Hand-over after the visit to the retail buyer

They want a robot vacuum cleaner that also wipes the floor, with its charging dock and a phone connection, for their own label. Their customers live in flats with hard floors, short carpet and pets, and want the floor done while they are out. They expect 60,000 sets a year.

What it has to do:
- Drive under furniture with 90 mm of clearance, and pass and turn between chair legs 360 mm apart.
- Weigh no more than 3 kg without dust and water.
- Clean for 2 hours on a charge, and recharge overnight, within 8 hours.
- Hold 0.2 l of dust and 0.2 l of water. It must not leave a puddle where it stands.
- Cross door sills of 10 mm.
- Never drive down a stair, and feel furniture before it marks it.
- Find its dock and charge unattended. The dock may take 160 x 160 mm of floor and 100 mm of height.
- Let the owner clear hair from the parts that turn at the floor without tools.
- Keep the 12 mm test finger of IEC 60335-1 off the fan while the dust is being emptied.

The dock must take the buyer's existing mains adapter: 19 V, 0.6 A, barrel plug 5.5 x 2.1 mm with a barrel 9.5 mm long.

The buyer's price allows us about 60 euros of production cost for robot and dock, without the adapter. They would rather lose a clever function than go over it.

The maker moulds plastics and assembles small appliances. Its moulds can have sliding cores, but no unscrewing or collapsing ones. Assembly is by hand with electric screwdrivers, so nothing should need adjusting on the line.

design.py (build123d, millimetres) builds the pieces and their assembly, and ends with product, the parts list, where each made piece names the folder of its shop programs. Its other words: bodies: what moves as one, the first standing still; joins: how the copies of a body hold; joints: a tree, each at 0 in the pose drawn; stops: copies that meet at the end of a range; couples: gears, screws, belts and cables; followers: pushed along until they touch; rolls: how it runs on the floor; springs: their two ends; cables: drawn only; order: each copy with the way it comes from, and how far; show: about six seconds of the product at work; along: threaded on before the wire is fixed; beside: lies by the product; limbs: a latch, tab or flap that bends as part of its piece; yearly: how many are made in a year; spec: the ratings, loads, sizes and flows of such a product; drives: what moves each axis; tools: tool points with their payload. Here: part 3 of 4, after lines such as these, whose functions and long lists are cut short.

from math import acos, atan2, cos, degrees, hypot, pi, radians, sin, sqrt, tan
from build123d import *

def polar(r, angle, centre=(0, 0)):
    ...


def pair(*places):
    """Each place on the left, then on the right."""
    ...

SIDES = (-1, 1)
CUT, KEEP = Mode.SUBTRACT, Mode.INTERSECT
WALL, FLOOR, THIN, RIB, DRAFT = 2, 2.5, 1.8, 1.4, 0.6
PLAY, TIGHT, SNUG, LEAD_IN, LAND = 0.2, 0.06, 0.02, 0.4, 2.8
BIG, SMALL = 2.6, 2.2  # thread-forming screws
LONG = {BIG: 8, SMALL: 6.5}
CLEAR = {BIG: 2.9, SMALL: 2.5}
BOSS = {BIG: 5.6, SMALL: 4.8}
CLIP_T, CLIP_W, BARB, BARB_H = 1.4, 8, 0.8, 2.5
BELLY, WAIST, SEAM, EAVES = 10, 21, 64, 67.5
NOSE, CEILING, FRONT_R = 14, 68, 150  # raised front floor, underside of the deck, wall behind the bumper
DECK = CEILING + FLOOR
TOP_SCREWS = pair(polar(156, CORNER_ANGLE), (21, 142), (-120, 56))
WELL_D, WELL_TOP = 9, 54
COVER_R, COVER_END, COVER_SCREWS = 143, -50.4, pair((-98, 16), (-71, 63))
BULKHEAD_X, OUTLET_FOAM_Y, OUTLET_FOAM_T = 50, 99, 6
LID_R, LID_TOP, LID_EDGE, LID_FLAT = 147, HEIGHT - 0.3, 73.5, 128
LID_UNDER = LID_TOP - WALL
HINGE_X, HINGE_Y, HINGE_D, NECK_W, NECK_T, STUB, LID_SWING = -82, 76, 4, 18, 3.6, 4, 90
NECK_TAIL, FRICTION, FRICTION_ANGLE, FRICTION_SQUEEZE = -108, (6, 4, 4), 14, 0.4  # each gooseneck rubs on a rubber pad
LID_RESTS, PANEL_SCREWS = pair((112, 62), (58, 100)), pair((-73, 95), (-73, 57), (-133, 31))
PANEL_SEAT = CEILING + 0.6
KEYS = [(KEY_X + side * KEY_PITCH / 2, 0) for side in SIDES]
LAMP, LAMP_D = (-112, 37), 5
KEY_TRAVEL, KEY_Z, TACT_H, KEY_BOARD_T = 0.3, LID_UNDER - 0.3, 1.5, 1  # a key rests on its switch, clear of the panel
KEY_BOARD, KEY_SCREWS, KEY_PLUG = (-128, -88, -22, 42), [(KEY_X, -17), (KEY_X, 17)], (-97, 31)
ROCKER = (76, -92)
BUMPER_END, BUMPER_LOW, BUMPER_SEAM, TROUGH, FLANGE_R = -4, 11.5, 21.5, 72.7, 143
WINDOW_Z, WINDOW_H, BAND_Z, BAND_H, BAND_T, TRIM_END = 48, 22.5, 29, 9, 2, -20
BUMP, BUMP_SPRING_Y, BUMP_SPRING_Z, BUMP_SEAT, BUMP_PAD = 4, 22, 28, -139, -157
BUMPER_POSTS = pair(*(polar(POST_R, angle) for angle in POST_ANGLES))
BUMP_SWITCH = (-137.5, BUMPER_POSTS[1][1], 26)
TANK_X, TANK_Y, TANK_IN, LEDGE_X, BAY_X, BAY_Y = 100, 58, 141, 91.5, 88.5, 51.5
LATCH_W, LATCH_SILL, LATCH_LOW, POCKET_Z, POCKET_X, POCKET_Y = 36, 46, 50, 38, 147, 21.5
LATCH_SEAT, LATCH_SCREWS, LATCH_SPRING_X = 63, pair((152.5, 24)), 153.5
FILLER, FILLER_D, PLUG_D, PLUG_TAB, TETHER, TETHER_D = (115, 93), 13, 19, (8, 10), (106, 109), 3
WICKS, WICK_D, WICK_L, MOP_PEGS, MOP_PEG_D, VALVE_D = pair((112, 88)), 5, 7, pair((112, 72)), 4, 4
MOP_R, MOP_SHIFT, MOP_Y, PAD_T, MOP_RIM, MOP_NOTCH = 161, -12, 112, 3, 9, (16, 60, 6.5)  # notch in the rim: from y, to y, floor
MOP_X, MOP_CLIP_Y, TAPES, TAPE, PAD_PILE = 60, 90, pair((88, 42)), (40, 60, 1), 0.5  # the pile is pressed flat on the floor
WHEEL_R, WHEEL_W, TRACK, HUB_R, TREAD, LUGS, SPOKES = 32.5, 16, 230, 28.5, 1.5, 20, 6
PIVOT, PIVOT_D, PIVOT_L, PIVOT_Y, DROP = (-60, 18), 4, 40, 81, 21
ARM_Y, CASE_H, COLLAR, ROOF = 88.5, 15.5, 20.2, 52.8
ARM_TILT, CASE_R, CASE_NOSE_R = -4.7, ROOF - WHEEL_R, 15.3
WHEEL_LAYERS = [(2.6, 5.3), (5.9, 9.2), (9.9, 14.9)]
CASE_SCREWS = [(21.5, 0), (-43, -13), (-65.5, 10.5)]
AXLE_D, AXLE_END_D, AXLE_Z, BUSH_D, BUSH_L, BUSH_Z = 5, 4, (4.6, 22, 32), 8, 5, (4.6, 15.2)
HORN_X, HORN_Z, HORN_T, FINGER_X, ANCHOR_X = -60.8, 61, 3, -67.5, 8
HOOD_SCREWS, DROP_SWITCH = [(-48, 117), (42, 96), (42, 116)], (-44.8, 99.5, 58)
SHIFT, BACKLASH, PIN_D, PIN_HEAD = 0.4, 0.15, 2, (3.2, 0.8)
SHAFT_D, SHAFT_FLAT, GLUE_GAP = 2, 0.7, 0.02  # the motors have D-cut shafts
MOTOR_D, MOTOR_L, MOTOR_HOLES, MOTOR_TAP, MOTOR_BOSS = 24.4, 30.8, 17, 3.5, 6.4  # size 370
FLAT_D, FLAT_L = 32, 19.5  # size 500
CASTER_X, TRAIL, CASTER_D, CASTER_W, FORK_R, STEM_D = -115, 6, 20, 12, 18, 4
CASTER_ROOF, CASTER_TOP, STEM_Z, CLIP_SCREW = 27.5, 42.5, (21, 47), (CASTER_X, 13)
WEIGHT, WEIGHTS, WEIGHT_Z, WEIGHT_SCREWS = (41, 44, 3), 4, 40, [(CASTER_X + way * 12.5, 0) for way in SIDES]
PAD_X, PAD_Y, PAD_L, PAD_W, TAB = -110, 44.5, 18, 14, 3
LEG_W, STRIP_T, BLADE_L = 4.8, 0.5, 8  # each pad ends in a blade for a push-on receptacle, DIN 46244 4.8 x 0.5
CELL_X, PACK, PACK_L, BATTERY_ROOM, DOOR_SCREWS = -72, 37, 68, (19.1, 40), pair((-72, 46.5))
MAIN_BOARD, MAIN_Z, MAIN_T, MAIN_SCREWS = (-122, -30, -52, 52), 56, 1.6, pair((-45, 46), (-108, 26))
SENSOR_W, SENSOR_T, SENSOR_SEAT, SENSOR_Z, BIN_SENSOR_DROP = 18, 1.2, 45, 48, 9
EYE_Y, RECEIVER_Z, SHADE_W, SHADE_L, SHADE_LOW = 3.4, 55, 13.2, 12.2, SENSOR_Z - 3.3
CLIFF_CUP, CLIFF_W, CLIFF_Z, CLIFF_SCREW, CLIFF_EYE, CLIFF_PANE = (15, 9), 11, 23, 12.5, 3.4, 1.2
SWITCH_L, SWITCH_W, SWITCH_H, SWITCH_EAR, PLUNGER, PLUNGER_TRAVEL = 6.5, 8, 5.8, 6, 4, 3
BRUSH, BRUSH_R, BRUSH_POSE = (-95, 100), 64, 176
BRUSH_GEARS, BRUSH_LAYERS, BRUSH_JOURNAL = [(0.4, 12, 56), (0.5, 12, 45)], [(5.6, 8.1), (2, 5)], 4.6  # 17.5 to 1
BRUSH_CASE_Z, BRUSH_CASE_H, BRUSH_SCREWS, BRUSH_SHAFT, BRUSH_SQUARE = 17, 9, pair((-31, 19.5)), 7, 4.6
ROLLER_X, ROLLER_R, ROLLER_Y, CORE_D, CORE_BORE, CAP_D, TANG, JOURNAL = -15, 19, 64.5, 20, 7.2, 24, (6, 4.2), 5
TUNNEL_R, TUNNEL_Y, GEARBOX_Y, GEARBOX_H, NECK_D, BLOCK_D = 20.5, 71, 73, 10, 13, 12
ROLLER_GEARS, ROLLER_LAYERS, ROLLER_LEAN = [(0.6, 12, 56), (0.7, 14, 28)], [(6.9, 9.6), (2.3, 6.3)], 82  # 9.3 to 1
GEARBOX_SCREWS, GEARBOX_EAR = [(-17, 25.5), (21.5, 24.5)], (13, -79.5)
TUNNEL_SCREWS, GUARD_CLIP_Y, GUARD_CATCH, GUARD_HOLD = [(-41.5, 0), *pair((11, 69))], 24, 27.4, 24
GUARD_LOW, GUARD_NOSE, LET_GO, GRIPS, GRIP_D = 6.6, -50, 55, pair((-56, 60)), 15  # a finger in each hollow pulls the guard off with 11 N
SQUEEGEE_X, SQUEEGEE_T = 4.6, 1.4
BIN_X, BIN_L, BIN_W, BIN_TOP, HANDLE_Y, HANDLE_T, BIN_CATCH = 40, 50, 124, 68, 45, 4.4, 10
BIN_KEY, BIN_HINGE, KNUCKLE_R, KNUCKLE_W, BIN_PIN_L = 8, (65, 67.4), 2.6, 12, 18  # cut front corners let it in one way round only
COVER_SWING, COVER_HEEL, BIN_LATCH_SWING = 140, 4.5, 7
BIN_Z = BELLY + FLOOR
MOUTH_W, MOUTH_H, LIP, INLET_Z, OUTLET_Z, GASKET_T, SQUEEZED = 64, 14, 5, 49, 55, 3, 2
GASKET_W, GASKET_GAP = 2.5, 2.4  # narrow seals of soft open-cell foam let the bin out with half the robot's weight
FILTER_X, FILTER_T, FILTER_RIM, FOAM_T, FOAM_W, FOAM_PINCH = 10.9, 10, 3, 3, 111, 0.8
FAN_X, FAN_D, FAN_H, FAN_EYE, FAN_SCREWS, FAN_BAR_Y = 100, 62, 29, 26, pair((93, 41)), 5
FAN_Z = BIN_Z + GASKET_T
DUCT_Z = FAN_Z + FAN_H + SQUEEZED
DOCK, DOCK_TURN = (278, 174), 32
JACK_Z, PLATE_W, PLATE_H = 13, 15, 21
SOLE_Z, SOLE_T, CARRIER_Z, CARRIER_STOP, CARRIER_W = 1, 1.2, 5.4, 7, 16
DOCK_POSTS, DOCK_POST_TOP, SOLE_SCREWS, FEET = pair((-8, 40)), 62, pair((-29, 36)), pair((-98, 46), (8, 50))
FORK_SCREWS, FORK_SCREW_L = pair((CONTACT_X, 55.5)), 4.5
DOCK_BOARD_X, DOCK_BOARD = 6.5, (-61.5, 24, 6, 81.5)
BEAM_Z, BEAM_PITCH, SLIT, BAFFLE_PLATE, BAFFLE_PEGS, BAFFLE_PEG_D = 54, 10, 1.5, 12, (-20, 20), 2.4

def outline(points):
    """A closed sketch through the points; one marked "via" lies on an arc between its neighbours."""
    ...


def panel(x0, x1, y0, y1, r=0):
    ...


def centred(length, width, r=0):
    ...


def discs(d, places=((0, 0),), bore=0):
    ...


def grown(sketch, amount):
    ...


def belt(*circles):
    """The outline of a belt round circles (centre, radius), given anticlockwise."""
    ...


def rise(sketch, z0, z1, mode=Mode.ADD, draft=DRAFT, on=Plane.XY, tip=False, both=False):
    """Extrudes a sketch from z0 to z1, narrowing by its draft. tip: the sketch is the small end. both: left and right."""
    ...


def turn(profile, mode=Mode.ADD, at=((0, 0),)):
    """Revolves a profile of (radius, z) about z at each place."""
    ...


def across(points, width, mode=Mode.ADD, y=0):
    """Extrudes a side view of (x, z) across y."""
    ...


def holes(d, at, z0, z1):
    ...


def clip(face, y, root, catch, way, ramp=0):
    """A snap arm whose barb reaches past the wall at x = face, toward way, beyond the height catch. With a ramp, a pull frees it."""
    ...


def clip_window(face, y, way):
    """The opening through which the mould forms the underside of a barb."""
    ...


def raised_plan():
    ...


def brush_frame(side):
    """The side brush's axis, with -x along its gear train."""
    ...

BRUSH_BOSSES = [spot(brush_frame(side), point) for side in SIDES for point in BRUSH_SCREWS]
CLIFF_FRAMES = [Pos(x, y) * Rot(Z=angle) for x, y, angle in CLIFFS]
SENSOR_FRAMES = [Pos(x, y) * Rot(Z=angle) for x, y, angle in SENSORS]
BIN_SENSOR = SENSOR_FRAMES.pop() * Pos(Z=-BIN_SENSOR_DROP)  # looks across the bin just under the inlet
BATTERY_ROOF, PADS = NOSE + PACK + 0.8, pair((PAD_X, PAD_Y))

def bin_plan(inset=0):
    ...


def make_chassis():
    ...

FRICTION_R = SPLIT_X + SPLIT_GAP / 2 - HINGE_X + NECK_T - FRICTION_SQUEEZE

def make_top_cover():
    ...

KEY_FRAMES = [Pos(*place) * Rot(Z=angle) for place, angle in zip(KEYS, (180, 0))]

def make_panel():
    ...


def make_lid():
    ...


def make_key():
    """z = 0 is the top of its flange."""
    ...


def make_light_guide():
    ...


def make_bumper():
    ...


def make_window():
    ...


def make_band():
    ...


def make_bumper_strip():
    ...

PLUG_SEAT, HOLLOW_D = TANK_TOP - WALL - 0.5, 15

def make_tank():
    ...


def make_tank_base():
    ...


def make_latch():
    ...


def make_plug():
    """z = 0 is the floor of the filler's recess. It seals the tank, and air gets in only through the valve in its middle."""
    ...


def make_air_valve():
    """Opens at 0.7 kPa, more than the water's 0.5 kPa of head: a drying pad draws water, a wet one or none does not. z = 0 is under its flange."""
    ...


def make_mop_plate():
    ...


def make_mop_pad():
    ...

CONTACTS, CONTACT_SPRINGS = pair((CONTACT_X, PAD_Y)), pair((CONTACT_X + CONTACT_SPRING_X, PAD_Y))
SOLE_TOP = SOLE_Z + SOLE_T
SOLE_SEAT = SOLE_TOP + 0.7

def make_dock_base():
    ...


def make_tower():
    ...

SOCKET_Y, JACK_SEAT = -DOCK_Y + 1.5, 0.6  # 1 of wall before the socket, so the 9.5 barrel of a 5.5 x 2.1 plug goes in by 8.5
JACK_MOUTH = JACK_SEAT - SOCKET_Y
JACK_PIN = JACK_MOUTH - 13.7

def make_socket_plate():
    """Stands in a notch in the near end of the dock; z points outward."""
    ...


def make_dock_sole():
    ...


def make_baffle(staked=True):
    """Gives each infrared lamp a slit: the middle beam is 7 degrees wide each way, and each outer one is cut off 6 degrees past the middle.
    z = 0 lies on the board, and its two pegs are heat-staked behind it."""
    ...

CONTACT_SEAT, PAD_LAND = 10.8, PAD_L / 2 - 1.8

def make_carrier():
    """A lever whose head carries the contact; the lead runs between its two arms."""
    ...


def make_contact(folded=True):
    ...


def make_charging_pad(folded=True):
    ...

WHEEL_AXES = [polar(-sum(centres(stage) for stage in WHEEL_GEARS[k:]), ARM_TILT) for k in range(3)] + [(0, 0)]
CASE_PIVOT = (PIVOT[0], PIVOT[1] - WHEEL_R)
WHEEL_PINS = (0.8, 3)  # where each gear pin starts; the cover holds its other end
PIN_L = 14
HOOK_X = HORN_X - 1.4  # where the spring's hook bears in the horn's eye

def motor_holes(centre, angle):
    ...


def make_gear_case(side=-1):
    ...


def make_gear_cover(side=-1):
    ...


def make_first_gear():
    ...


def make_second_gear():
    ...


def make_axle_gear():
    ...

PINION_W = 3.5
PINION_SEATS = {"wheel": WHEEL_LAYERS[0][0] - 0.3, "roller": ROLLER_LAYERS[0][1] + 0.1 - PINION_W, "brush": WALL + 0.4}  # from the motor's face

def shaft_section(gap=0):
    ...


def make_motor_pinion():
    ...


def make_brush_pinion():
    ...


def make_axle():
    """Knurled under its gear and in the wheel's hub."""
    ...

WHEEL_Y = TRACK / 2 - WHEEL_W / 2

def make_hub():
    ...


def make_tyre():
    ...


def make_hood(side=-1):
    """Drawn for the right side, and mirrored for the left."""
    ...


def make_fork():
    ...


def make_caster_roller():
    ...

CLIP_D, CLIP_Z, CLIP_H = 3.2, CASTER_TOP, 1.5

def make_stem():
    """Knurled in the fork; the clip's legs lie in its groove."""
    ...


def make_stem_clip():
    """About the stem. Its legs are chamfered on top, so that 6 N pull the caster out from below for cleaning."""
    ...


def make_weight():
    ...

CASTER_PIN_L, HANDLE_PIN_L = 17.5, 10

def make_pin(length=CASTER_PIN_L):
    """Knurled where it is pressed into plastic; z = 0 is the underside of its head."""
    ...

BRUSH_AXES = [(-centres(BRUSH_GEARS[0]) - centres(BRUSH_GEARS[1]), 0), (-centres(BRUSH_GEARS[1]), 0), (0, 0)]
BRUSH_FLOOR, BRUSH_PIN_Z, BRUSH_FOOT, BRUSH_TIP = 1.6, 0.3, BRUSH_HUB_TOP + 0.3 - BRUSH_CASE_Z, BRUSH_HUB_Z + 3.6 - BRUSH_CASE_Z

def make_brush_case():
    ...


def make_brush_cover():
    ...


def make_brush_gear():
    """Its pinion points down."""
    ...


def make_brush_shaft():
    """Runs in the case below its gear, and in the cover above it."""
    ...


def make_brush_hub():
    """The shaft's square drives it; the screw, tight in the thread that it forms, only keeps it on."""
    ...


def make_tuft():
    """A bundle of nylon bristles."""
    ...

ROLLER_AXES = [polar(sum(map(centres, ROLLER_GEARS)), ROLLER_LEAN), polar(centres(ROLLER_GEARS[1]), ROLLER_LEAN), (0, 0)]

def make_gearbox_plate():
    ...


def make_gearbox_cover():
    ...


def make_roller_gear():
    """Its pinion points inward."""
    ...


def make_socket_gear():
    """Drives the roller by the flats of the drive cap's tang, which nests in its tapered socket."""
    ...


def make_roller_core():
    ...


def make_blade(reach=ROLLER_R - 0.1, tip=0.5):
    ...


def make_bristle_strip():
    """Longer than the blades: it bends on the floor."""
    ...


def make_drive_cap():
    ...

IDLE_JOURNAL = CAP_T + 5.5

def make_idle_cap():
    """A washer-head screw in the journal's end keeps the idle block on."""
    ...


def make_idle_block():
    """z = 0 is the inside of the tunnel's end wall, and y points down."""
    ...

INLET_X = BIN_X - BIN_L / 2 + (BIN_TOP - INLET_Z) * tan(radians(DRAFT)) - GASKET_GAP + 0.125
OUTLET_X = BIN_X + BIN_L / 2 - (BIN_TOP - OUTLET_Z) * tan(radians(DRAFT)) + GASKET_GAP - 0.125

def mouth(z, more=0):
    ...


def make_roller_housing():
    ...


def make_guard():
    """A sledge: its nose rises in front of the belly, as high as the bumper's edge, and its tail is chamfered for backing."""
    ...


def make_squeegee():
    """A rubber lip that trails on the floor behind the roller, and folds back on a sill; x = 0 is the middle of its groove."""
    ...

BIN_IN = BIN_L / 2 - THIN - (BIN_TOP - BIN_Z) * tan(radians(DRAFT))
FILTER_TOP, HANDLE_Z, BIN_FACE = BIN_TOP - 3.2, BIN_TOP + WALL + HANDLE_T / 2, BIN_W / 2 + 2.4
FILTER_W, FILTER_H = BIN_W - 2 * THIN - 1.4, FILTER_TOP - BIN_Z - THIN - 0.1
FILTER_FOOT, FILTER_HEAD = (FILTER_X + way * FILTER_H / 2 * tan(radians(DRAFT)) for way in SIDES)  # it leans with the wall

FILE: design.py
def make_bin():
    with BuildPart() as p:
        rise(bin_plan(), BIN_TOP, BIN_Z)
        chamfer(p.edges().group_by(Axis.Z)[0], 1.2)
        rise(bin_plan(THIN), BIN_TOP, BIN_Z + THIN, CUT)
        # The catch for the cover's latch at one end, the ears of its hinge at the other
        rise(panel(-CLIP_W / 2, CLIP_W / 2, -BIN_FACE, 1 - BIN_W / 2), BIN_TOP, BIN_TOP - BIN_CATCH)
        y, z = BIN_HINGE
        ear = outline([(BIN_W / 2 - 1, BIN_TOP), (BIN_W / 2 - 1, z - KNUCKLE_R), (y, z - KNUCKLE_R), (y, BIN_TOP)]) + discs(2 * KNUCKLE_R, [BIN_HINGE])
        for way in SIDES:
            rise(ear, way * (KNUCKLE_W / 2 + PLAY), way * BIN_PIN_L / 2, draft=0, on=Plane.YZ)
        rise(discs(PIN_D + 0.1, [BIN_HINGE]), -BIN_PIN_L, BIN_PIN_L, CUT, 0, Plane.YZ)
        # Rails press the HEPA filter's seal on the rear wall, and two ribs pinch the foam on its face; all have a lead-in
        for face, y0, y1, depth, top in ((FILTER_FOOT, FOAM_W / 2 + 0.1, BIN_W / 2 - 1.2, 2.8, FILTER_TOP - 14),
                                         (FILTER_FOOT - FOAM_T + FOAM_PINCH, 38, 38 + THIN, 6, FILTER_TOP - 24)):
            with BuildPart():
                rise(panel(face - depth, face, y0, y1), BIN_Z + THIN, top, both=True)
                across([(face - 2.4, top + 0.5), (face + 0.5, top + 0.5), (face + 0.5, top - 4.5)], BIN_W, CUT)
        rise(mouth(INLET_Z), -BIN_L / 2 - 1, -BIN_IN + 0.1, CUT, 0, Plane.YZ)
        rise(mouth(OUTLET_Z), BIN_L / 2 + 1, BIN_IN - 0.1, CUT, 0, Plane.YZ)
    return p.part


SCOOP_X, SCOOP = -12, (19, 24, 6)


def make_bin_cover():
    """Hinged at one end; a finger pulls its latch at the other."""
    top = BIN_TOP + WALL
    with BuildPart() as p:
        rise(bin_plan() + panel(-CLIP_W / 2 - 1.5, CLIP_W / 2 + 1.5, -BIN_FACE - 2, 0), BIN_TOP, top)
        knuckle = discs(2 * KNUCKLE_R, [BIN_HINGE]) + panel(BIN_W / 2 - 1, BIN_HINGE[0] + COVER_HEEL, BIN_TOP, top)
        rise(knuckle, -KNUCKLE_W / 2, KNUCKLE_W / 2, draft=0, on=Plane.YZ)
        rise(discs(PIN_D - TIGHT, [BIN_HINGE]), -BIN_PIN_L, BIN_PIN_L, CUT, 0, Plane.YZ)
        # A finger scoop under the folded handle
        rise(centred(SCOOP[0] + 2.4, SCOOP[1] + 2.4, 5.2).moved(Pos(SCOOP_X, 0)), BIN_TOP, top - SCOOP[2] - 1.6, draft=15)
        rise(centred(*SCOOP[:2], 4).moved(Pos(SCOOP_X, 0)), top, top - SCOOP[2], CUT, 15)
        rise(bin_plan(THIN + 0.15) - bin_plan(THIN + 1.5), BIN_TOP, BIN_TOP - 3)
        # One rib holds the HEPA filter down, one presses its top against the wall
        rise(panel(FILTER_X + 4, FILTER_X + 4 + RIB, -BIN_W / 2 + 3, BIN_W / 2 - 3), BIN_TOP, FILTER_TOP)
        low = FILTER_TOP - FILTER_RIM
        rise(panel(FILTER_HEAD - THIN, FILTER_HEAD, -FOAM_W / 2, FOAM_W / 2), BIN_TOP, low)
        across([(FILTER_HEAD - 0.8, low), (FILTER_HEAD, low), (FILTER_HEAD, low + 1.5)], BIN_W, CUT)
        with Locations(Rot(Z=-90)):
            add(bin_clip())
            rise(clip_window(BIN_FACE, 0, -1), BIN_TOP, top, CUT, 0)
        # Lugs for the handle
        rise(panel(-3, 3, HANDLE_Y - 3.6, HANDLE_Y - PLAY), top, top + HANDLE_T + 0.2, both=True)
        for side in SIDES:
            rise(discs(PIN_D - TIGHT, [(0, HANDLE_Z)]), side * HANDLE_Y, side * (HANDLE_Y - 4), CUT, 0, Plane.XZ)
    return p.part


def bin_clip():
    """The latch; below its barb it goes on as a tab, which stands off the bin's wall."""
    x, low = BIN_FACE + PLAY + CLIP_T, BIN_TOP - BIN_CATCH - BARB_H
    with BuildPart() as p:
        clip(BIN_FACE, 0, BIN_TOP, BIN_TOP - BIN_CATCH - 0.05, -1)
        rise(panel(x - 1.2, x, -CLIP_W / 2, CLIP_W / 2), low + 0.5, low - 4)
    return p.part


def make_handle():
    """A bail about the y axis, whose square heels stop it upright."""
    r, reach, arm = HANDLE_T / 2, 23, 6
    with BuildPart() as p:
        for way in SIDES:
            rise(panel(-r - 5, reach, -HANDLE_Y - arm, HANDLE_Y + arm, 7) - panel(-20, reach - arm, -HANDLE_Y, HANDLE_Y, 5), 0, way * r, draft=2)
        across([(0, -r), (30, -r), (30, r), (-r, r), (-r, 0), (*polar(r, 225), "via")], 200, KEEP)
        rise(discs(PIN_D + PLAY), -60, 60, CUT, 0, Plane.XZ)
    return p.part


FLAP, FLAP_ROOT, FLAP_SWING = (MOUTH_W + 6, MOUTH_H + 12, 0.5), 6, 60


def flat(sketch, thickness):
    with BuildPart() as p:
        rise(sketch, 0, thickness, draft=0)
    return p.part


def make_flap():
    return flat(centred(*FLAP[:2], 2), FLAP[2])


def make_gasket():
    return flat(mouth(0, GASKET_W + 0.5) - mouth(0, 0.5), GASKET_T)


def make_fan_seal():
    return flat(discs(FAN_EYE + 12, bore=FAN_EYE), GASKET_T)


def make_fan_mount():
    return flat(discs(FAN_D, bore=FAN_D - 18), GASKET_T)


def make_prefilter():
    return flat(centred(FOAM_W, FILTER_H - FILTER_RIM, 1), FOAM_T)


def make_filter_seal():
    frame = centred(FILTER_W - 6, FILTER_H)
    return flat(frame - grown(frame, -FILTER_RIM), GASKET_T)


OUTLET_FOAM_X = (BULKHEAD_X + 1.3, BAY_X - FLOOR - 0.6)


def make_outlet_foam():
    return flat(centred(OUTLET_FOAM_X[1] - OUTLET_FOAM_X[0], CEILING - BIN_Z, 1), OUTLET_FOAM_T)


def make_friction_pad():
    return flat(centred(*FRICTION[:2]), FRICTION[2])

def make_fan_duct():
    """About the fan's axis."""
    x0, roof = OUTLET_X - FAN_X, OUTLET_Z + MOUTH_H / 2
    plan = lambda wall: belt(((0, 0), FAN_EYE / 2 + 4.5 + wall), ((x0 - 30, 0), MOUTH_W / 2 + 10 + wall)) & panel(x0 - 0.5 * (not wall), 50, -50, 50)
    ears = [(x - FAN_X, y) for x, y in FAN_SCREWS]
    with BuildPart() as p:
        rise(plan(WALL), DUCT_Z, roof + THIN)
        for edge in (OUTLET_Z - MOUTH_H / 2 - LIP, roof + LIP):
            rise(panel(x0, x0 + THIN, -MOUTH_W / 2 - LIP, MOUTH_W / 2 + LIP), DUCT_Z, edge)
        rise(belt((ears[0], 4.5), (ears[1], 4.5)), DUCT_Z, DUCT_Z + THIN)
        with BuildPart(mode=CUT):
            rise(plan(0), DUCT_Z, roof + 1)
            rise(centred(100, MOUTH_H).moved(Pos(0, OUTLET_Z)), x0 - 0.5, 30, KEEP, on=Plane.YZ)
        # Bars across the fan's eye keep fingers from the impeller when the bin is out
        bars = centred(1.6, FAN_EYE + 2) + [centred(FAN_EYE + 2, 1.6).moved(Pos(0, k * FAN_BAR_Y)) for k in range(-2, 3)]
        rise(discs(FAN_EYE) - bars, DUCT_Z, DUCT_Z + 4, CUT, 2)
        holes(CLEAR[BIG], ears, DUCT_Z, DUCT_Z + THIN)
    return p.part


# ---------------------------------------------------------------- doors, windows and boards
def make_battery_door():
    """z = 0 is the underside of the floor."""
    x, y = BATTERY_ROOM
    screws = [(u - CELL_X, v) for u, v in DOOR_SCREWS]
    with BuildPart() as p:
        rise(centred(2 * x + 5, 2 * y + 21, 6), 0, -THIN, draft=10)
        for way in SIDES:
            rise(panel(-x + 6, x - 6, way * (y - 0.3), way * (y - 0.3 - RIB)), 0, 3)
            rise(panel(-x + 6, x - 6, way * (PACK_L / 2 + PLAY), way * (PACK_L / 2 + PLAY + RIB)), 0, 6)
        holes(CLEAR[BIG], screws, -THIN, 0)
    return p.part


def make_bottom_cover():
    low, (x, y) = NOSE - THIN, BATTERY_ROOM
    with BuildPart() as p:
        rise(discs(2 * COVER_R) & grown(raised_plan(), -0.4) & panel(-200, COVER_END, -118, 118), NOSE, low, draft=10)
        rise(centred(2 * x + 6, 2 * y + 22, 6).moved(Pos(CELL_X, 0)) + panel(CELL_X, 0, -y - 11, y + 11), NOSE, low, CUT, -10)
        rise(discs(2 * FORK_R + 2.4, [(CASTER_X, 0)]) + discs(BRUSH_SHAFT + 5, pair(BRUSH)), NOSE, low, CUT, -10)
        rise(panel(GRIPS[1][0] - GRIP_D / 2, 0, 0, GRIPS[1][1] + GRIP_D / 2, 5), NOSE, low, CUT, -10, both=True)
        with Locations(*CLIFF_FRAMES[:2]):
            rise(centred(CLIFF_CUP[0] - 1, CLIFF_CUP[1] - 1, 1), NOSE, low, CUT, -40)
        with Locations(*pair(*((PAD_X + way * PAD_L / 2, PAD_Y) for way in SIDES))):
            rise(centred(1.2, LEG_W + 0.4), NOSE, low, CUT, 0)
        holes(CLEAR[BIG], COVER_SCREWS, low, NOSE)
        holes(7, TOP_SCREWS[4:], low, NOSE)
    return p.part


def make_cliff_cup():
    """A clear cup over the infrared pair; z = 0 is the underside of the floor."""
    top = CLIFF_Z - NOSE
    with BuildPart() as p:
        rise(centred(*CLIFF_CUP, 1.5), FLOOR, 0)
        rise(centred(CLIFF_CUP[0] + 1.6, CLIFF_CUP[1] + 1.6, 2), top, FLOOR, tip=True)
        rise(centred(CLIFF_CUP[0] - 2.2, CLIFF_CUP[1] - 2, 0.6), top, CLIFF_PANE, CUT, tip=True)
    return p.part


def make_cliff_shade():
    """A black insert with one tunnel for the lamp and one for the receiver. The wall between them reaches from the board to the cup's pane."""
    top = CLIFF_Z - NOSE
    with BuildPart() as p:
        rise(centred(CLIFF_CUP[0] - 2.3, CLIFF_CUP[1] - 2.1, 0.6), top, CLIFF_PANE, tip=True)
        with GridLocations(2 * CLIFF_EYE, 0, 2, 1):
            rise(centred(3.8, 4.8, 0.4), top, CLIFF_PANE, CUT)
    return p.part


SHADE_FLANGE = (3.4, 4.8)


def make_sensor_shade():
    """Black tunnels for lamp, which reach nearly to the bumper's window; z = 0 lies on the board, and y is up.
    Its flange stands behind the chassis's wall and under the deck."""
    (back, front), eyes = SHADE_FLANGE, [(side * EYE_Y, SENSOR_Z) for side in SIDES]
    body = panel(-SHADE_W / 2, SHADE_W / 2, SHADE_LOW, RECEIVER_Z + 4.6)
    with BuildPart() as p:
        rise(body, back, 0)
        rise(body, back, SHADE_L)
        rise(panel(-SENSOR_W / 2 + 0.5, SENSOR_W / 2 - 0.5, SENSOR_SEAT + 7.2, CEILING - 0.1), back, front, draft=0)
        rise(discs(4.1, eyes), 0, back, CUT, 0.5, tip=True)
        rise(discs(3.3, eyes), back, SHADE_L, CUT, -DRAFT)
        receiver = centred(9.6, 6.6, 0.6).moved(Pos(0, RECEIVER_Z))
        rise(receiver, back, 0, CUT, -DRAFT)
        rise(receiver, back, SHADE_L, CUT, -DRAFT)
    return p.part


def board(sketch, thickness, screws=(), d=0):
    with BuildPart() as p:
        rise(sketch, 0, thickness, draft=0)
        if screws:
            holes(d, screws, 0, thickness)
    return p.part


SENSOR_H = CEILING - 0.1 - SENSOR_SEAT
SENSOR_OUTLINE = [(-6.4, -3), (6.4, -3), (6.4, 0), (SENSOR_W / 2, 0), (SENSOR_W / 2, SENSOR_H), (-SENSOR_W / 2, SENSOR_H), (-SENSOR_W / 2, 0), (-6.4, 0)]
CLIFF_BOARD = (-CLIFF_CUP[0] / 2 - 1.5, CLIFF_SCREW + 3.5, -CLIFF_W / 2, CLIFF_W / 2)


def make_main_board():
    return board(panel(*MAIN_BOARD, 3), MAIN_T, MAIN_SCREWS, CLEAR[BIG])


def make_key_board():
    return board(panel(*KEY_BOARD, 3), KEY_BOARD_T, KEY_SCREWS, CLEAR[SMALL])


def make_sensor_board():
    return board(outline(SENSOR_OUTLINE), SENSOR_T)


def make_cliff_board():
    return board(panel(*CLIFF_BOARD, 1), SENSOR_T, [(CLIFF_SCREW, 0)], CLEAR[SMALL])


def make_dock_board():
    x, (near, far, low, top) = JACK_PIN, DOCK_BOARD
    legs = [centred(1, 3, 0.4).moved(Pos(x + step, JACK_Z)) for step in (0, 6)] + [centred(3, 1, 0.4).moved(Pos(x + 3, JACK_Z + 4.7))]  # of the DC-005 socket
    return board(panel(-far, -near, low, top) + panel(0, x + 8.3, low, JACK_Z + 9) - legs, MAIN_T, [(x, BEAM_Z) for x in BAFFLE_PEGS], BAFFLE_PEG_D + 0.1)


# ---------------------------------------------------------------- springs and bought parts
SPRING_Y = ARM_Y + HORN_T / 2
SPRINGS = {  # wire, outer diameter, active coils, free length, fitted length, ends
    "Arm spring": (0.8, 7.6, 36, 42, ANCHOR_X + BOSS[BIG] / 2 - HOOK_X, "hooks"),  # its hooks are 6 inside; 10 N, which is 7 N at the tyre
    "Bumper spring": (0.4, 6, 8, 25, BUMP_SEAT - BUMP_PAD - 0.4, "closed"),
    "Latch spring": (0.5, 5.6, 6, 16, LATCH_LOW - POCKET_Z, "closed"),
    "Contact spring": (0.35, 4.6, 6, 12, CONTACT_SEAT - SOLE_TOP, "closed"),
}


def make_spring(name="Arm spring"):
    wire, outer, _, _, fitted, _ = SPRINGS[name]
    return flat(discs(outer, bore=outer - 2 * wire), fitted)


def turned(profile):
    with BuildPart() as p:
        turn(profile)
    return p.part


def tapping_screw(d, length, head=None):
    r, k = (head or 1.9 * d) / 2, 0.83 * d
    return turned([(0, -length), (0.1 * d, -length), (d / 2, 0.8 * d - length), (d / 2, 0), (r, 0), (r, 0.58 * k if not head else 0.7), (0.63 * d, k), (0, k)])


def machine_screw(d, length, head, k):
    return turned([(0, -length), (0.38 * d, -length), (d / 2, 0.12 * d - length), (d / 2, 0), (head / 2, 0), (head / 2, 0.45 * k), (0.29 * head, k), (0, k)])


def dowel(d, length):
    return turned([(0, 0), (0.4 * d, 0), (d / 2, 0.1 * d), (d / 2, length - 0.1 * d), (0.4 * d, length), (0, length)])


def make_bush():
    return turned([(AXLE_D / 2 + 0.03, 0), (BUSH_D / 2 - 0.3, 0), (BUSH_D / 2, 0.3), (BUSH_D / 2, BUSH_L - 0.3), (BUSH_D / 2 - 0.3, BUSH_L), (AXLE_D / 2 + 0.03, BUSH_L)])


def motor_can(d, length, screw, encoder=False):
    """The shaft points along +z from the face at z = 0."""
    with BuildPart() as p:
        turn([(0, 1.7), (MOTOR_BOSS / 2, 1.7), (MOTOR_BOSS / 2, 0), (d / 2 - 0.6, 0), (d / 2, -0.6), (d / 2, -length), (0, -length)])
        if encoder:
            rise(discs(d - 2), -length, -length - 1.5, draft=0)
            rise(panel(-10.2, -7, -4, 4), -length - 1.5, -length - 5.5, draft=0)
        else:
            rise(panel(-1, 1, 7.7, 8.2), -length, -length - 2.5, draft=0, both=True)
        holes(screw, motor_holes((0, 0), 0), -MOTOR_TAP, 0)
        holes(SHAFT_D + 0.06, [(0, 0)], -length - 2, 2)
    return p.part


def motor_rotor(length, seat, encoder=False):
    """The shaft is flatted from the pinion's seat to its tip."""
    with BuildPart() as p:
        rise(discs(SHAFT_D), -length - 2 * encoder, seat, draft=0)
        rise(shaft_section(), seat, seat + PINION_W, draft=0)
        chamfer(p.edges().group_by(Axis.Z)[-1], 0.2)
        if encoder:
            rise(discs(12), -length - 2, -length - 5, draft=0)
    return p.part


def make_fan_housing():
    r = FAN_D / 2
    with BuildPart() as p:
        rise(discs(FAN_D), 0, FAN_H, draft=0)
        rise(panel(-r + 1.3, -12, 0, 36), 0, FAN_H - 2, draft=0)
        rise(discs(FAN_D - 3) + panel(-r + 2.8, -13.5, 0, 37), 12, FAN_H - 3.5, CUT, 0)
        holes(FAN_EYE, [(0, 0)], 20, FAN_H)
        holes(3.06, [(0, 0)], 2, 12)
    return p.part


def make_impeller():
    with BuildPart() as p:
        turn([(0, 2), (1.5, 2), (1.5, 12.6), (24, 12.6), (24, 13.8), (7, 13.8), (3, 19), (0, 19)])
        with PolarLocations(0, 9):
            rise(outline([(11, 0), (17.5, 3.6, "via"), (21, 10.5), (20, 11), (16.8, 4.4, "via"), (10.7, 1)]), 13.8, 24, draft=0)
    return p.part


def make_battery():
    """Four 18650 cells, two by two, shrunk in a sleeve with their protection board."""
    with BuildPart() as p:
        rise(centred(PACK, PACK, 9.2), -PACK_L / 2, PACK_L / 2, draft=0)
        chamfer(p.edges().group_by(Axis.Z)[0] + p.edges().group_by(Axis.Z)[-1], 0.8)
    return p.part


def make_switch_body():
    with BuildPart() as p:
        rise(centred(SWITCH_L, SWITCH_W), 0, SWITCH_H, draft=0)
        rise(belt(((2.5, 0), 2.6), ((SWITCH_EAR, 0), 2.6)), 0, WALL, draft=0)
        holes(CLEAR[SMALL], [(SWITCH_EAR, 0)], 0, WALL)
        rise(discs(2.6, [(0, SWITCH_H / 2)]), -SWITCH_L / 2, -SWITCH_L / 2 + 2.5 + PLUNGER_TRAVEL, CUT, 0, Plane.YZ)
    return p.part


def make_plunger():
    with BuildPart() as p:
        rise(discs(2.5, [(0, SWITCH_H / 2)]), -SWITCH_L / 2 - PLUNGER, -SWITCH_L / 2 + 2.5, draft=0, on=Plane.YZ)
    return p.part


def make_tact_body():
    with BuildPart() as p:
        rise(centred(5.2, 5.2), 0, 1, draft=0)
        holes(2.1, [(0, 0)], 0.2, 1)
    return p.part


def make_tact_stem():
    return turned([(0, 0.2 + KEY_TRAVEL), (1, 0.2 + KEY_TRAVEL), (1, TACT_H), (0, TACT_H)])


def make_rocker():
    with BuildPart() as p:
        rise(centred(19, 12.7), 0, -11, draft=0)
        rise(centred(7.8, 4.8), -11, -17.1, draft=0)
        rise(centred(21, 15), 0, 2, draft=0)
        across([(-8, 2), (8.3, 2), (8.3, 5), (0, 3.1), (-8, 2.2)], 10)
    return p.part


def make_jack():
    """A DC-005 socket, 5.5 x 2.1, lying on its board at z = 0; the mouth faces +x."""
    with BuildPart() as p:
        rise(panel(-14, 0, -4.5, 4.5), 0, 11, draft=0)
        rise(discs(6.3, [(0, DOCK_BOARD_X)], 2.1), 0, -9, CUT, 0, Plane.YZ)
    return p.part


def make_hepa():
    """Pleated paper in a frame."""
    with BuildPart() as p:
        rise(centred(FILTER_W, FILTER_H), 0, FILTER_T, draft=0)
        for face, way, count in ((0, 1, 18), (FILTER_T, -1, 17)):
            with GridLocations(6, 0, count, 1):
                across([(-2.6, face), (2.6, face), (0, face + way * (FILTER_T - 1.5))], FILTER_H - 2 * FILTER_RIM, CUT)
    return p.part


# ---------------------------------------------------------------- where the pieces stand
FLIP = Rot(X=180)
AT_DOCK = Pos(*DOCK) * Rot(Z=DOCK_TURN)


def sideways(side, x, y, z, angle=0, inward=False):
    """A frame at y from the middle, whose z points outward and whose x rises by angle."""
    return Plane((x, side * y, z), x_dir=(cos(radians(angle)), 0, sin(radians(angle))), z_dir=(0, -side if inward else side, 0)).location


def on_arm(side, place, z, angle=ARM_TILT):
    return sideways(side, place[0], ARM_Y + z, WHEEL_R + place[1], angle)


def on_gearbox(place, z, angle=ROLLER_LEAN + 180, inward=False):
    return sideways(-1, ROLLER_X + place[0], GEARBOX_Y + z, ROLLER_R + place[1], angle, inward)


def on_roller(y):
    return sideways(1 if y > 0 else -1, ROLLER_X, abs(y), ROLLER_R, ROLLER_LEAN + 180)


def on_brush(side, place, z):
    return brush_frame(side) * Pos(*place, BRUSH_CASE_Z + z)


def brush_pose(side):
    return Pos(BRUSH[0], side * BRUSH[1]) * Rot(Z=-side * BRUSH_POSE)


def facing(x, z, way=1, lean=0):
    """A frame across the robot whose z points along x and whose y points up."""
    return Pos(x, 0, z) * Rot(Y=lean) * Plane((0, 0, 0), x_dir=(0, way, 0), z_dir=(way, 0, 0)).location


def down(places, z):
    return [Pos(*place, z) for place in places]


def up(places, z):
    return [Pos(*place, z) * FLIP for place in places]


SIDE_NAMES = {-1: "left", 1: "right"}
SWITCHES = down(pair(BUMP_SWITCH[:2]), BUMP_SWITCH[2]) + down(pair(DROP_SWITCH[:2]), DROP_SWITCH[2])
BRUSH_TOP = BRUSH_CASE_H + WALL
AT_FILTER = facing(BIN_X + FILTER_X, FILTER_TOP - FILTER_H / 2, 1, DRAFT)
FLAP_Z = INLET_Z + 2.5
FLAP_X = BIN_X - BIN_L / 2 + THIN + (BIN_TOP - FLAP_Z) * tan(radians(DRAFT))
ON_DOCK_BOARD = AT_DOCK * Plane((DOCK_BOARD_X + MAIN_T, 0, 0), x_dir=(0, -1, 0), z_dir=(-1, 0, 0)).location
SCREWS = {
    "Screw 2.6x8": {
        "top": up(TOP_SCREWS, WELL_TOP - WALL),
        "hoods": down(pair(*HOOD_SCREWS), COLLAR + WALL),
        "roller": down(TUNNEL_SCREWS, ROLLER_R + WALL) + down([GEARBOX_EAR], ROLLER_R + WALL + 0.2),
        "fan": down(FAN_SCREWS, DUCT_Z + THIN),
        "board": down(MAIN_SCREWS, MAIN_Z + MAIN_T),
        "door": up(DOOR_SCREWS, NOSE - THIN),
        "bottom": up(COVER_SCREWS, NOSE - THIN),
        "tower": [AT_DOCK * place for place in up(DOCK_POSTS, DOCK_POST_TOP - WALL)]},
    "Screw 2.6x10": {"brushes": down(BRUSH_BOSSES, BRUSH_CASE_Z + BRUSH_TOP)},
    "Screw 2.2x6.5": {
        **{SIDE_NAMES[side] + " case": [on_arm(side, place, CASE_H + WALL) for place in CASE_SCREWS] for side in SIDES},
        **{SIDE_NAMES[side] + " brush": up([(BRUSH[0], side * BRUSH[1])], BRUSH_CASE_Z + BRUSH_TIP - 1.6) for side in SIDES},
        "gearbox": [on_gearbox(place, 0, inward=True) for place in GEARBOX_SCREWS],
        "bump switches": [place * Pos(SWITCH_EAR, 0, WALL) for place in SWITCHES[:2]],
        "drop switches": [place * Pos(SWITCH_EAR, 0, WALL) for place in SWITCHES[2:]],
        "cliffs": [place * Pos(CLIFF_SCREW, 0, CLIFF_Z + SENSOR_T) for place in CLIFF_FRAMES],
        "keys": down(KEY_SCREWS, DECK + KEY_BOARD_T),
        "panel": up(PANEL_SCREWS, PANEL_SEAT),
        "bumper": up(BUMPER_POSTS, BUMPER_SEAM - WALL),
        "sole": [AT_DOCK * place for place in up(SOLE_SCREWS, SOLE_SEAT)],
        "stem clip": down([CLIP_SCREW], CLIP_Z + CLIP_H)},
    "Screw 2.2x4.5": {"forks": [AT_DOCK * place for place in up(FORK_SCREWS, SOLE_SEAT)]},
    "Screw 2.6x20": {"weight": down(WEIGHT_SCREWS, WEIGHT_Z + WEIGHTS * WEIGHT[2])},
    "Flange screw": {
        "anchors": down(pair((ANCHOR_X, SPRING_Y)), HORN_Z + 3.4),
        "latch": down(LATCH_SCREWS, LATCH_SEAT),
        "idle": [on_roller(ROLLER_Y + IDLE_JOURNAL)]},
    "Screw M3x5": {
        **{SIDE_NAMES[side]: [on_arm(side, place, WALL) for place in motor_holes(WHEEL_AXES[0], ARM_TILT)] for side in SIDES},
        "roller": [on_gearbox(place, WALL) for place in motor_holes(ROLLER_AXES[0], ROLLER_LEAN)]},
    "Screw M2.5x5": {SIDE_NAMES[side]: [on_brush(side, place, BRUSH_CASE_H) * FLIP for place in motor_holes(BRUSH_AXES[0], 0)] for side in SIDES},
}


def screw_places(piece):
    return [place for group in SCREWS[piece].values() for place in group]


def screws(piece, use):
    """The names of the copies that serve one use."""
    uses = [name for name, group in SCREWS[piece].items() for _ in group]
    return [f"{piece}-{k + 1}" for k, name in enumerate(uses) if name == use]


if __name__ == "__main__":
    big_screw, small_screw, flange_screw = tapping_screw(BIG, LONG[BIG]), tapping_screw(SMALL, LONG[SMALL]), tapping_screw(BIG, LONG[BIG], 7.5)
    long_screw, m3, m25 = tapping_screw(BIG, LONG[BIG] + WALL), machine_screw(3, 5, 5.6, 2.4), machine_screw(2.5, 5, 5, 2.1)
    fork_screw, weight_screw = tapping_screw(SMALL, FORK_SCREW_L), tapping_screw(BIG, LONG[BIG] + WEIGHTS * WEIGHT[2])
    cliff_shade, sensor_shade, weight = make_cliff_shade(), make_sensor_shade(), make_weight()
    pivot_pin, gear_pin, short_pin, handle_pin = dowel(PIVOT_D, PIVOT_L), dowel(PIN_D, PIN_L), dowel(PIN_D, 10), make_pin(HANDLE_PIN_L)
    wheel_motor, wheel_rotor = motor_can(MOTOR_D, MOTOR_L, 3, True), motor_rotor(MOTOR_L, PINION_SEATS["wheel"], True)
    brush_motor, brush_rotor = motor_can(FLAT_D, FLAT_L, 2.5), motor_rotor(FLAT_L, PINION_SEATS["brush"])
    key, tact_body, tact_stem, switch_body, plunger = make_key(), make_tact_body(), make_tact_stem(), make_switch_body(), make_plunger()
    first_gear, second_gear, axle_gear, pinion_12, brush_pinion = make_first_gear(), make_second_gear(), make_axle_gear(), make_motor_pinion(), make_brush_pinion()
    axle, bush, hub, tyre = make_axle(), make_bush(), make_hub(), make_tyre()
    brush_case, brush_cover, brush_gear = make_brush_case(), make_brush_cover(), make_brush_gear()
    brush_shaft, brush_hub, tuft = make_brush_shaft(), make_brush_hub(), make_tuft()
    blade, bristles, gasket, friction_pad = make_blade(), make_bristle_strip(), make_gasket(), make_friction_pad()
    sensor_board, cliff_board, cliff_cup, charging_pad = make_sensor_board(), make_cliff_board(), make_cliff_cup(), make_charging_pad()
    arm_spring, bumper_spring, contact_spring = make_spring("Arm spring"), make_spring("Bumper spring"), make_spring("Contact spring")
    carrier, contact, foot = make_carrier(), make_contact(), turned([(0, 0), (4, 0), (3.35, -SOLE_Z), (0, -SOLE_Z)])
    wick, tape = flat(discs(WICK_D), WICK_L), flat(centred(*TAPE[:2], 2), TAPE[2])
    assembly = Compound(children=[
        Location() * make_chassis(),  # Chassis-1
        Location() * make_top_cover(),  # Top cover-1
        Location() * make_panel(),  # Panel-1
        Location() * make_lid(),  # Lid-1
        *[Pos(Y=side * HINGE_Y) * facing(*polar(FRICTION_R, -FRICTION_ANGLE, (HINGE_X, LID_EDGE)), 1, FRICTION_ANGLE) * friction_pad for side in SIDES],  # Friction pad
        *[place * Pos(Z=KEY_Z) * key for place in KEY_FRAMES],  # Key
        *[place * tact_body for place in down(KEYS, DECK + KEY_BOARD_T)],  # Key switch
        *[place * tact_stem for place in down(KEYS, DECK + KEY_BOARD_T)],  # Key switch stem
        Pos(*LAMP, LID_UNDER) * make_light_guide(),  # Light guide-1
        Pos(Z=DECK) * make_key_board(),  # Key board-1
        Pos(*ROCKER, DECK) * Rot(Z=90) * make_rocker(),  # Power switch-1
        Location() * make_bumper(),  # Bumper-1
        Location() * make_window(),  # Bumper window-1
        Pos(Z=BAND_Z) * make_band(),  # Bumper band-1
        Location() * make_bumper_strip(),  # Bumper strip-1
        *[Pos(BUMP_SEAT - 0.05, side * BUMP_SPRING_Y, BUMP_SPRING_Z) * Rot(Y=-90) * bumper_spring for side in SIDES],  # Bumper spring
        *[place * switch_body for place in SWITCHES],  # Detector switch
        *[place * plunger for place in SWITCHES],  # Detector plunger
        Location() * make_tank(),  # Tank-1
        Location() * make_tank_base(),  # Tank base-1
        Location() * make_latch(),  # Latch-1
        Pos(LATCH_SPRING_X, 0, POCKET_Z) * make_spring("Latch spring"),  # Latch spring-1
        Pos(*FILLER, PLUG_SEAT) * make_plug(),  # Filler plug-1
        Pos(*FILLER, PLUG_SEAT + WALL - 0.8) * make_air_valve(),  # Air valve-1
        *[place * wick for place in down(WICKS, BELLY - 0.5) + down(WICKS, PAD_T)],  # Wick
        Location() * make_mop_plate(),  # Mop plate-1
        *[place * tape for place in down(TAPES, PAD_T)],  # Hook-and-loop tape
        Location() * make_mop_pad(),  # Mop pad-1
        Location() * make_hood(-1),  # Left wheel hood-1
        Location() * make_hood(1),  # Right wheel hood-1
        on_arm(-1, (0, 0), 0, 0) * make_gear_case(-1),  # Left gear case-1
        on_arm(1, (0, 0), 0, 0) * make_gear_case(1),  # Right gear case-1
        on_arm(-1, (0, 0), 0, 0) * make_gear_cover(-1),  # Left gear cover-1
        on_arm(1, (0, 0), 0, 0) * make_gear_cover(1),  # Right gear cover-1
        *[on_arm(side, WHEEL_AXES[0], 0) * wheel_motor for side in SIDES],  # Wheel motor
        *[on_arm(side, WHEEL_AXES[0], 0) * wheel_rotor for side in SIDES],  # Wheel rotor
        *[on_arm(side, WHEEL_AXES[0], PINION_SEATS["wheel"]) * pinion_12 for side in SIDES],  # Motor pinion
        *[on_arm(side, WHEEL_AXES[1], WHEEL_LAYERS[0][0]) * first_gear for side in SIDES],  # First gear
        *[on_arm(side, WHEEL_AXES[2], WHEEL_LAYERS[1][0]) * second_gear for side in SIDES],  # Second gear
        *[on_arm(side, WHEEL_AXES[3], WHEEL_LAYERS[2][0]) * axle_gear for side in SIDES],  # Axle gear
        *[on_arm(side, place, z) * gear_pin for side in SIDES for place, z in zip(WHEEL_AXES[1:], WHEEL_PINS)],  # Gear pin
        *[on_arm(side, (0, 0), z) * bush for side in SIDES for z in BUSH_Z],  # Bush
        *[on_arm(side, (0, 0), 0) * axle for side in SIDES],  # Axle
        *[on_arm(side, (0, 0), WHEEL_Y - ARM_Y, 0) * hub for side in SIDES],  # Wheel hub
        *[on_arm(side, (0, 0), WHEEL_Y - ARM_Y, 0) * tyre for side in SIDES],  # Tyre
        *[on_arm(side, CASE_PIVOT, PIVOT_Y - ARM_Y) * pivot_pin for side in SIDES],  # Pivot pin
        *[Pos(HOOK_X, side * SPRING_Y, HORN_Z) * Rot(Y=90) * arm_spring for side in SIDES],  # Arm spring
        Pos(CASTER_X, 0) * make_fork(),  # Caster fork-1
        Pos(CASTER_X, 0) * make_stem(),  # Caster stem-1
        Pos(CASTER_X, 0, CLIP_Z) * make_stem_clip(),  # Stem clip-1
        *[Pos(CASTER_X, 0, WEIGHT_Z + k * WEIGHT[2]) * weight for k in range(WEIGHTS)],  # Counterweight
        sideways(-1, CASTER_X + TRAIL, 0, CASTER_D / 2) * make_caster_roller(),  # Caster roller-1
        sideways(-1, CASTER_X + TRAIL, CASTER_PIN_L / 2, CASTER_D / 2) * make_pin(),  # Caster pin-1
        *[on_brush(side, (0, 0), 0) * brush_case for side in SIDES],  # Brush case
        *[on_brush(side, (0, 0), BRUSH_CASE_H) * brush_cover for side in SIDES],  # Brush cover
        *[on_brush(side, BRUSH_AXES[0], BRUSH_TOP) * FLIP * brush_motor for side in SIDES],  # Brush motor
        *[on_brush(side, BRUSH_AXES[0], BRUSH_TOP) * FLIP * brush_rotor for side in SIDES],  # Brush rotor
        *[on_brush(side, BRUSH_AXES[0], BRUSH_TOP - PINION_SEATS["brush"]) * FLIP * brush_pinion for side in SIDES],  # Brush pinion
        *[on_brush(side, BRUSH_AXES[1], BRUSH_LAYERS[0][1]) * FLIP * brush_gear for side in SIDES],  # Brush gear
        *[on_brush(side, BRUSH_AXES[1], BRUSH_PIN_Z) * short_pin for side in SIDES],  # Brush gear pin
        *[brush_pose(side) * Pos(Z=BRUSH_CASE_Z) * Rot(Z=-90 * side) * brush_shaft for side in SIDES],  # Brush shaft
        *[brush_pose(side) * brush_hub for side in SIDES],  # Brush hub
        *[brush_pose(side) * Rot(Z=120 * k) * tuft for side in SIDES for k in range(3)],  # Tuft
        Location() * make_roller_housing(),  # Roller housing-1
        Location() * make_guard(),  # Roller guard-1
        sideways(-1, SQUEEGEE_X, 0, 0) * make_squeegee(),  # Squeegee-1
        on_gearbox((0, 0), 0, 0) * make_gearbox_plate(),  # Gearbox plate-1
        on_gearbox((0, 0), 0, 0) * make_gearbox_cover(),  # Gearbox cover-1
        on_gearbox(ROLLER_AXES[0], 0) * motor_can(MOTOR_D, MOTOR_L, 3),  # Roller motor-1
        on_gearbox(ROLLER_AXES[0], 0) * motor_rotor(MOTOR_L, PINION_SEATS["roller"]),  # Roller rotor-1
        on_gearbox(ROLLER_AXES[0], PINION_SEATS["roller"]) * pinion_12,  # Motor pinion
        on_gearbox(ROLLER_AXES[1], ROLLER_LAYERS[0][1], inward=True) * make_roller_gear(),  # Roller gear-1

        on_gearbox(ROLLER_AXES[1], 0) * dowel(PIN_D, 12),  # Roller gear pin-1
        on_gearbox((0, 0), 0) * make_socket_gear(),  # Socket gear-1
        on_roller(0) * make_roller_core(),  # Roller core-1
        *[on_roller(0) * Rot(Z=angle) * blade for angle in (0, 180)],  # Roller blade
        *[on_roller(0) * Rot(Z=angle) * bristles for angle in (90, 270)],  # Bristle strip
        on_roller(-ROLLER_Y) * make_drive_cap(),  # Drive cap-1
        on_roller(ROLLER_Y) * make_idle_cap(),  # Idle cap-1
        sideways(1, ROLLER_X, TUNNEL_Y, ROLLER_R) * make_idle_block(),  # Idle block-1
        facing(INLET_X - 0.125, INLET_Z, 1, -DRAFT) * gasket,  # Duct gasket
        facing(OUTLET_X + 0.125, OUTLET_Z, -1, DRAFT) * gasket,  # Duct gasket
        Pos(BIN_X, 0) * make_bin(),  # Bin-1
        Pos(BIN_X, 0) * make_bin_cover(),  # Bin cover-1
        Pos(BIN_X - BIN_PIN_L / 2, *BIN_HINGE) * Rot(Y=90) * dowel(PIN_D, BIN_PIN_L),  # Bin hinge pin-1
        Pos(BIN_X, 0, HANDLE_Z) * Rot(Z=180) * make_handle(),  # Bin handle-1
        *[sideways(side, BIN_X, HANDLE_Y - 3.7 + HANDLE_PIN_L, HANDLE_Z) * handle_pin for side in SIDES],  # Handle pin
        facing(FLAP_X, FLAP_Z, 1, -DRAFT) * make_flap(),  # Inlet flap-1
        AT_FILTER * Pos(0, -FILTER_RIM / 2, -FOAM_T) * make_prefilter(),  # Foam filter-1
        AT_FILTER * make_hepa(),  # HEPA filter-1
        AT_FILTER * Pos(Z=FILTER_T) * make_filter_seal(),  # Filter seal-1
        Pos(FAN_X, 0, BIN_Z) * make_fan_mount(),  # Fan mount-1
        Pos(FAN_X, 0, FAN_Z) * make_fan_housing(),  # Fan-1
        Pos(FAN_X, 0, FAN_Z) * make_impeller(),  # Fan impeller-1
        Pos(FAN_X, 0, FAN_Z + FAN_H) * make_fan_seal(),  # Fan seal-1
        Pos(FAN_X, 0) * make_fan_duct(),  # Fan duct-1
        sideways(1, sum(OUTLET_FOAM_X) / 2, OUTLET_FOAM_Y - OUTLET_FOAM_T / 2, (BIN_Z + CEILING) / 2) * make_outlet_foam(),  # Outlet foam-1
        sideways(-1, CELL_X, 0, NOSE + PACK / 2) * make_battery(),  # Battery-1
        Pos(CELL_X, 0, NOSE) * make_battery_door(),  # Battery door-1
        Location() * make_bottom_cover(),  # Bottom cover-1
        *[place * charging_pad for place in down(PADS, NOSE - THIN)],  # Charging pad
        Pos(Z=MAIN_Z) * make_main_board(),  # Main board-1
        *[place * facing(-SENSOR_T / 2, SENSOR_SEAT) * sensor_board for place in (*SENSOR_FRAMES, BIN_SENSOR)],  # Sensor board
        *[place * facing(SENSOR_T / 2, 0) * sensor_shade for place in SENSOR_FRAMES],  # Sensor shade
        *[place * Pos(Z=NOSE) * cliff_cup for place in CLIFF_FRAMES],  # Cliff cup
        *[place * Pos(Z=NOSE) * cliff_shade for place in CLIFF_FRAMES],  # Cliff shade
        *[place * Pos(Z=CLIFF_Z + SENSOR_T) * FLIP * cliff_board for place in CLIFF_FRAMES],  # Cliff board
        AT_DOCK * make_dock_base(),  # Dock base-1
        AT_DOCK * make_dock_sole(),  # Dock sole-1
        AT_DOCK * make_tower(),  # Dock tower-1
        AT_DOCK * sideways(-1, 0, -SOCKET_Y, 0) * make_socket_plate(),  # Socket plate-1
        ON_DOCK_BOARD * make_dock_board(),  # Dock board-1
        ON_DOCK_BOARD * Pos(JACK_MOUTH, JACK_Z, MAIN_T) * make_jack(),  # Power socket-1
        ON_DOCK_BOARD * Pos(0, BEAM_Z, MAIN_T) * make_baffle(),  # Beam baffle-1
        *[AT_DOCK * place * carrier for place in down(CONTACTS, 0)],  # Contact carrier
        *[AT_DOCK * place * contact for place in down(CONTACTS, 0)],  # Dock contact
        *[AT_DOCK * place * contact_spring for place in down(CONTACT_SPRINGS, SOLE_TOP)],  # Contact spring
        *[AT_DOCK * place * foot for place in down(FEET, SOLE_Z)],  # Dock foot
        *[place * big_screw for place in screw_places("Screw 2.6x8")],  # Screw 2.6x8
        *[place * long_screw for place in screw_places("Screw 2.6x10")],  # Screw 2.6x10
        *[place * small_screw for place in screw_places("Screw 2.2x6.5")],  # Screw 2.2x6.5
        *[place * fork_screw for place in screw_places("Screw 2.2x4.5")],  # Screw 2.2x4.5
        *[place * weight_screw for place in screw_places("Screw 2.6x20")],  # Screw 2.6x20
        *[place * flange_screw for place in screw_places("Flange screw")],  # Flange screw
        *[place * m3 for place in screw_places("Screw M3x5")],  # Screw M3x5
        *[place * m25 for place in screw_places("Screw M2.5x5")],  # Screw M2.5x5
    ])


# ---------------------------------------------------------------- the product
def made(material, finish, *names, **more):
    return {name: {"folder": name.lower().replace(" ", "_"), "material": material, "finish": finish, **more} for name in names}


def motor(name, rotor, bought, grams, screw):
    tapped = [{"male": False, "d": screw, "pitch": {3: 0.5, 2.5: 0.45}[screw], "from": [*place, 0], "to": [*place, -MOTOR_TAP]} for place in motor_holes((0, 0), 0)]
    return {name: {"bought": bought, "finish": "zinc steel", "material": "steel", "grams": grams[0], "threads": tapped},
            rotor: {"bought": bought, "finish": "steel", "material": "steel", "grams": grams[1]}}


def bought(name, finish, material, grams):
    return {"bought": name, "finish": finish, "material": material, "grams": grams}


BLACK, CHARCOAL, SMOKED = "#39393c plastic", "#69676d plastic", "#5a5868 clear"
FAN, DETECTOR, TACT = "brushless blower motor with its fan, 14.4 V 15 W 15000 rpm", "detector microswitch 30 V 0.1 A", "tactile switch 5.2 x 5.2 x 1.5, 12 V 50 mA"
pieces = {
    **made("ABS", BLACK, "Chassis", "Top cover", "Key", "Bumper", "Bumper strip", "Mop plate", "Bottom cover", "Battery door", "Left wheel hood", "Right wheel hood",
           "Left gear case", "Right gear case", "Left gear cover", "Right gear cover", "Wheel hub", "Roller housing", "Roller guard",
           "Gearbox cover", "Roller core", "Bin handle", "Fan duct", "Dock base", "Dock sole", "Socket plate", "Contact carrier",
           "Sensor shade", "Cliff shade"),
    **made("ABS", BLACK, "Beam baffle", set=True),
    **made("PP", BLACK, "Bin cover"),
    **made("ABS", CHARCOAL, "Panel", "Lid"),
    **made("ABS", SMOKED, "Tank", "Tank base", "Bin"),
    **made("PC", "clear", "Light guide", "Cliff cup"),
    **made("PC", "#222225 plastic", "Dock tower"),  # black to the eye, clear to infrared
    **made("acrylic", "#2a2a2f plastic", "Bumper window"),  # black to the eye, clear to infrared
    **made("acetal (POM)", "white plastic", "First gear", "Axle gear", "Brush gear", "Roller gear", "Drive cap", "Idle cap"),
    **made("acetal (POM)", "#55535f plastic", "Latch", "Caster fork"),
    **made("acetal (POM)", BLACK, "Brush case", "Brush cover", "Gearbox plate"),
    **made("acetal (POM)", "white plastic", "Stem clip", flexible=True),
    **made("galvanised steel DX51D", "zinc steel", "Counterweight"),
    **made("PA6", "#e8e4d4 plastic", "Second gear", "Brush shaft", "Socket gear", "Caster roller"),
    **made("PA6", BLACK, "Brush hub", "Idle block"),
    **made("TPE", "dark grey rubber", "Tyre"),
    **made("silicone", "black rubber", "Filler plug"),
    **made("rubber", "#414144 rubber", "Bumper band", "Inlet flap", "Fan mount", "Friction pad", "Squeegee"),
    **made("rubber", "orange rubber", "Roller blade"),
    **made("foam", "dark grey foam", "Duct gasket", "Fan seal", "Filter seal", "Foam filter", "Outlet foam"),
    **made("fabric", "#aebbe8 fabric", "Mop pad"),
    **made("brass C360", "brass", "Motor pinion", "Brush pinion"),
    **made("brass C260", "nickel", "Charging pad", "Dock contact", set=True),
    **made("cold-heading steel C10C", "nickel", "Axle", "Caster stem", "Caster pin", "Handle pin"),
    **made("stainless steel 304", "stainless steel", *SPRINGS),
    **made("FR4", "green plastic", "Main board", "Key board", "Sensor board", "Cliff board", "Dock board"),
    **motor("Wheel motor", "Wheel rotor", "DC motor size 370, 14.4 V 3 W 4500 rpm, with Hall encoder", (56, 2), 3),
    **motor("Roller motor", "Roller rotor", "DC motor size 370, 14.4 V 6 W 7000 rpm", (53, 1), 3),
    **motor("Brush motor", "Brush rotor", "DC motor size 500, 14.4 V 1 W 2600 rpm", (44, 0.6), 2.5),
    "Fan": bought(FAN, "black plastic", "PBT", 115),
    "Fan impeller": bought(FAN, "white plastic", "PBT", 25),
    "Battery": bought("lithium-ion battery pack 4 x 18650, 14.4 V 3.2 Ah, with protection board and thermistor", "blue plastic", "PVC", 200),
    "Detector switch": bought(DETECTOR, "black plastic", "PA6", 0.8),
    "Detector plunger": bought(DETECTOR, "white plastic", "PA6", 0.1),
    "Key switch": bought(TACT, "stainless steel", "PA6", 0.1),
    "Key switch stem": bought(TACT, "brass", "brass", 0.02),
    "Power switch": {"bought": "SWITCH rocker"},
    "Power socket": bought("DC power socket 5.5 x 2.1, 24 V 2 A, for a circuit board", "black plastic", "PBT", 1.5),
    "HEPA filter": bought("HEPA filter cartridge 119 x 50 x 10", "white paper", "paper", 14),
    "Tuft": {**bought("nylon bristle tuft 57 long", "dark grey plastic", "PA6", 0.4), "flexible": True},
    "Bristle strip": bought("nylon strip brush 13.5 x 129", "light grey plastic", "PA6", 3),
    "Wick": bought("felt wick 5 x 7", "white felt", "felt", 0.1),
    "Air valve": bought("silicone duckbill valve 4 x 6, opens at 0.7 kPa", "red rubber", "silicone", 0.1),
    "Hook-and-loop tape": bought("hook-and-loop tape 40 x 60", "black fabric", "fabric", 1.5),
    "Bush": bought("sintered bronze bush ISO 2795, 5 x 8 x 5", "bronze", "sintered bronze", 1),
    "Dock foot": {"bought": "FOOT 8x1"},
    "Bin hinge pin": {"bought": "ISO2338 2x18"},
    "Pivot pin": {"bought": "ISO2338 4x40"},
    "Gear pin": {"bought": "ISO2338 2x14"},
    "Brush gear pin": {"bought": "ISO2338 2x10"},
    "Roller gear pin": {"bought": "ISO2338 2x12"},
    "Screw 2.6x8": {"bought": "TAPPING 2.6x8"},
    "Screw 2.6x10": {"bought": "TAPPING 2.6x10"},
    "Screw 2.6x20": {"bought": "TAPPING 2.6x20"},
    "Screw 2.2x4.5": {"bought": "TAPPING 2.2x4.5"},
    "Screw 2.2x6.5": {"bought": "TAPPING 2.2x6.5"},
    "Flange screw": {**bought("washer-head tapping screw 2.6 x 8", "zinc steel", "steel", 0.7),
                     "threads": [{"male": True, "d": BIG, "pitch": -1.17, "from": [0, 0, 0], "to": [0, 0, -LONG[BIG]]}]},
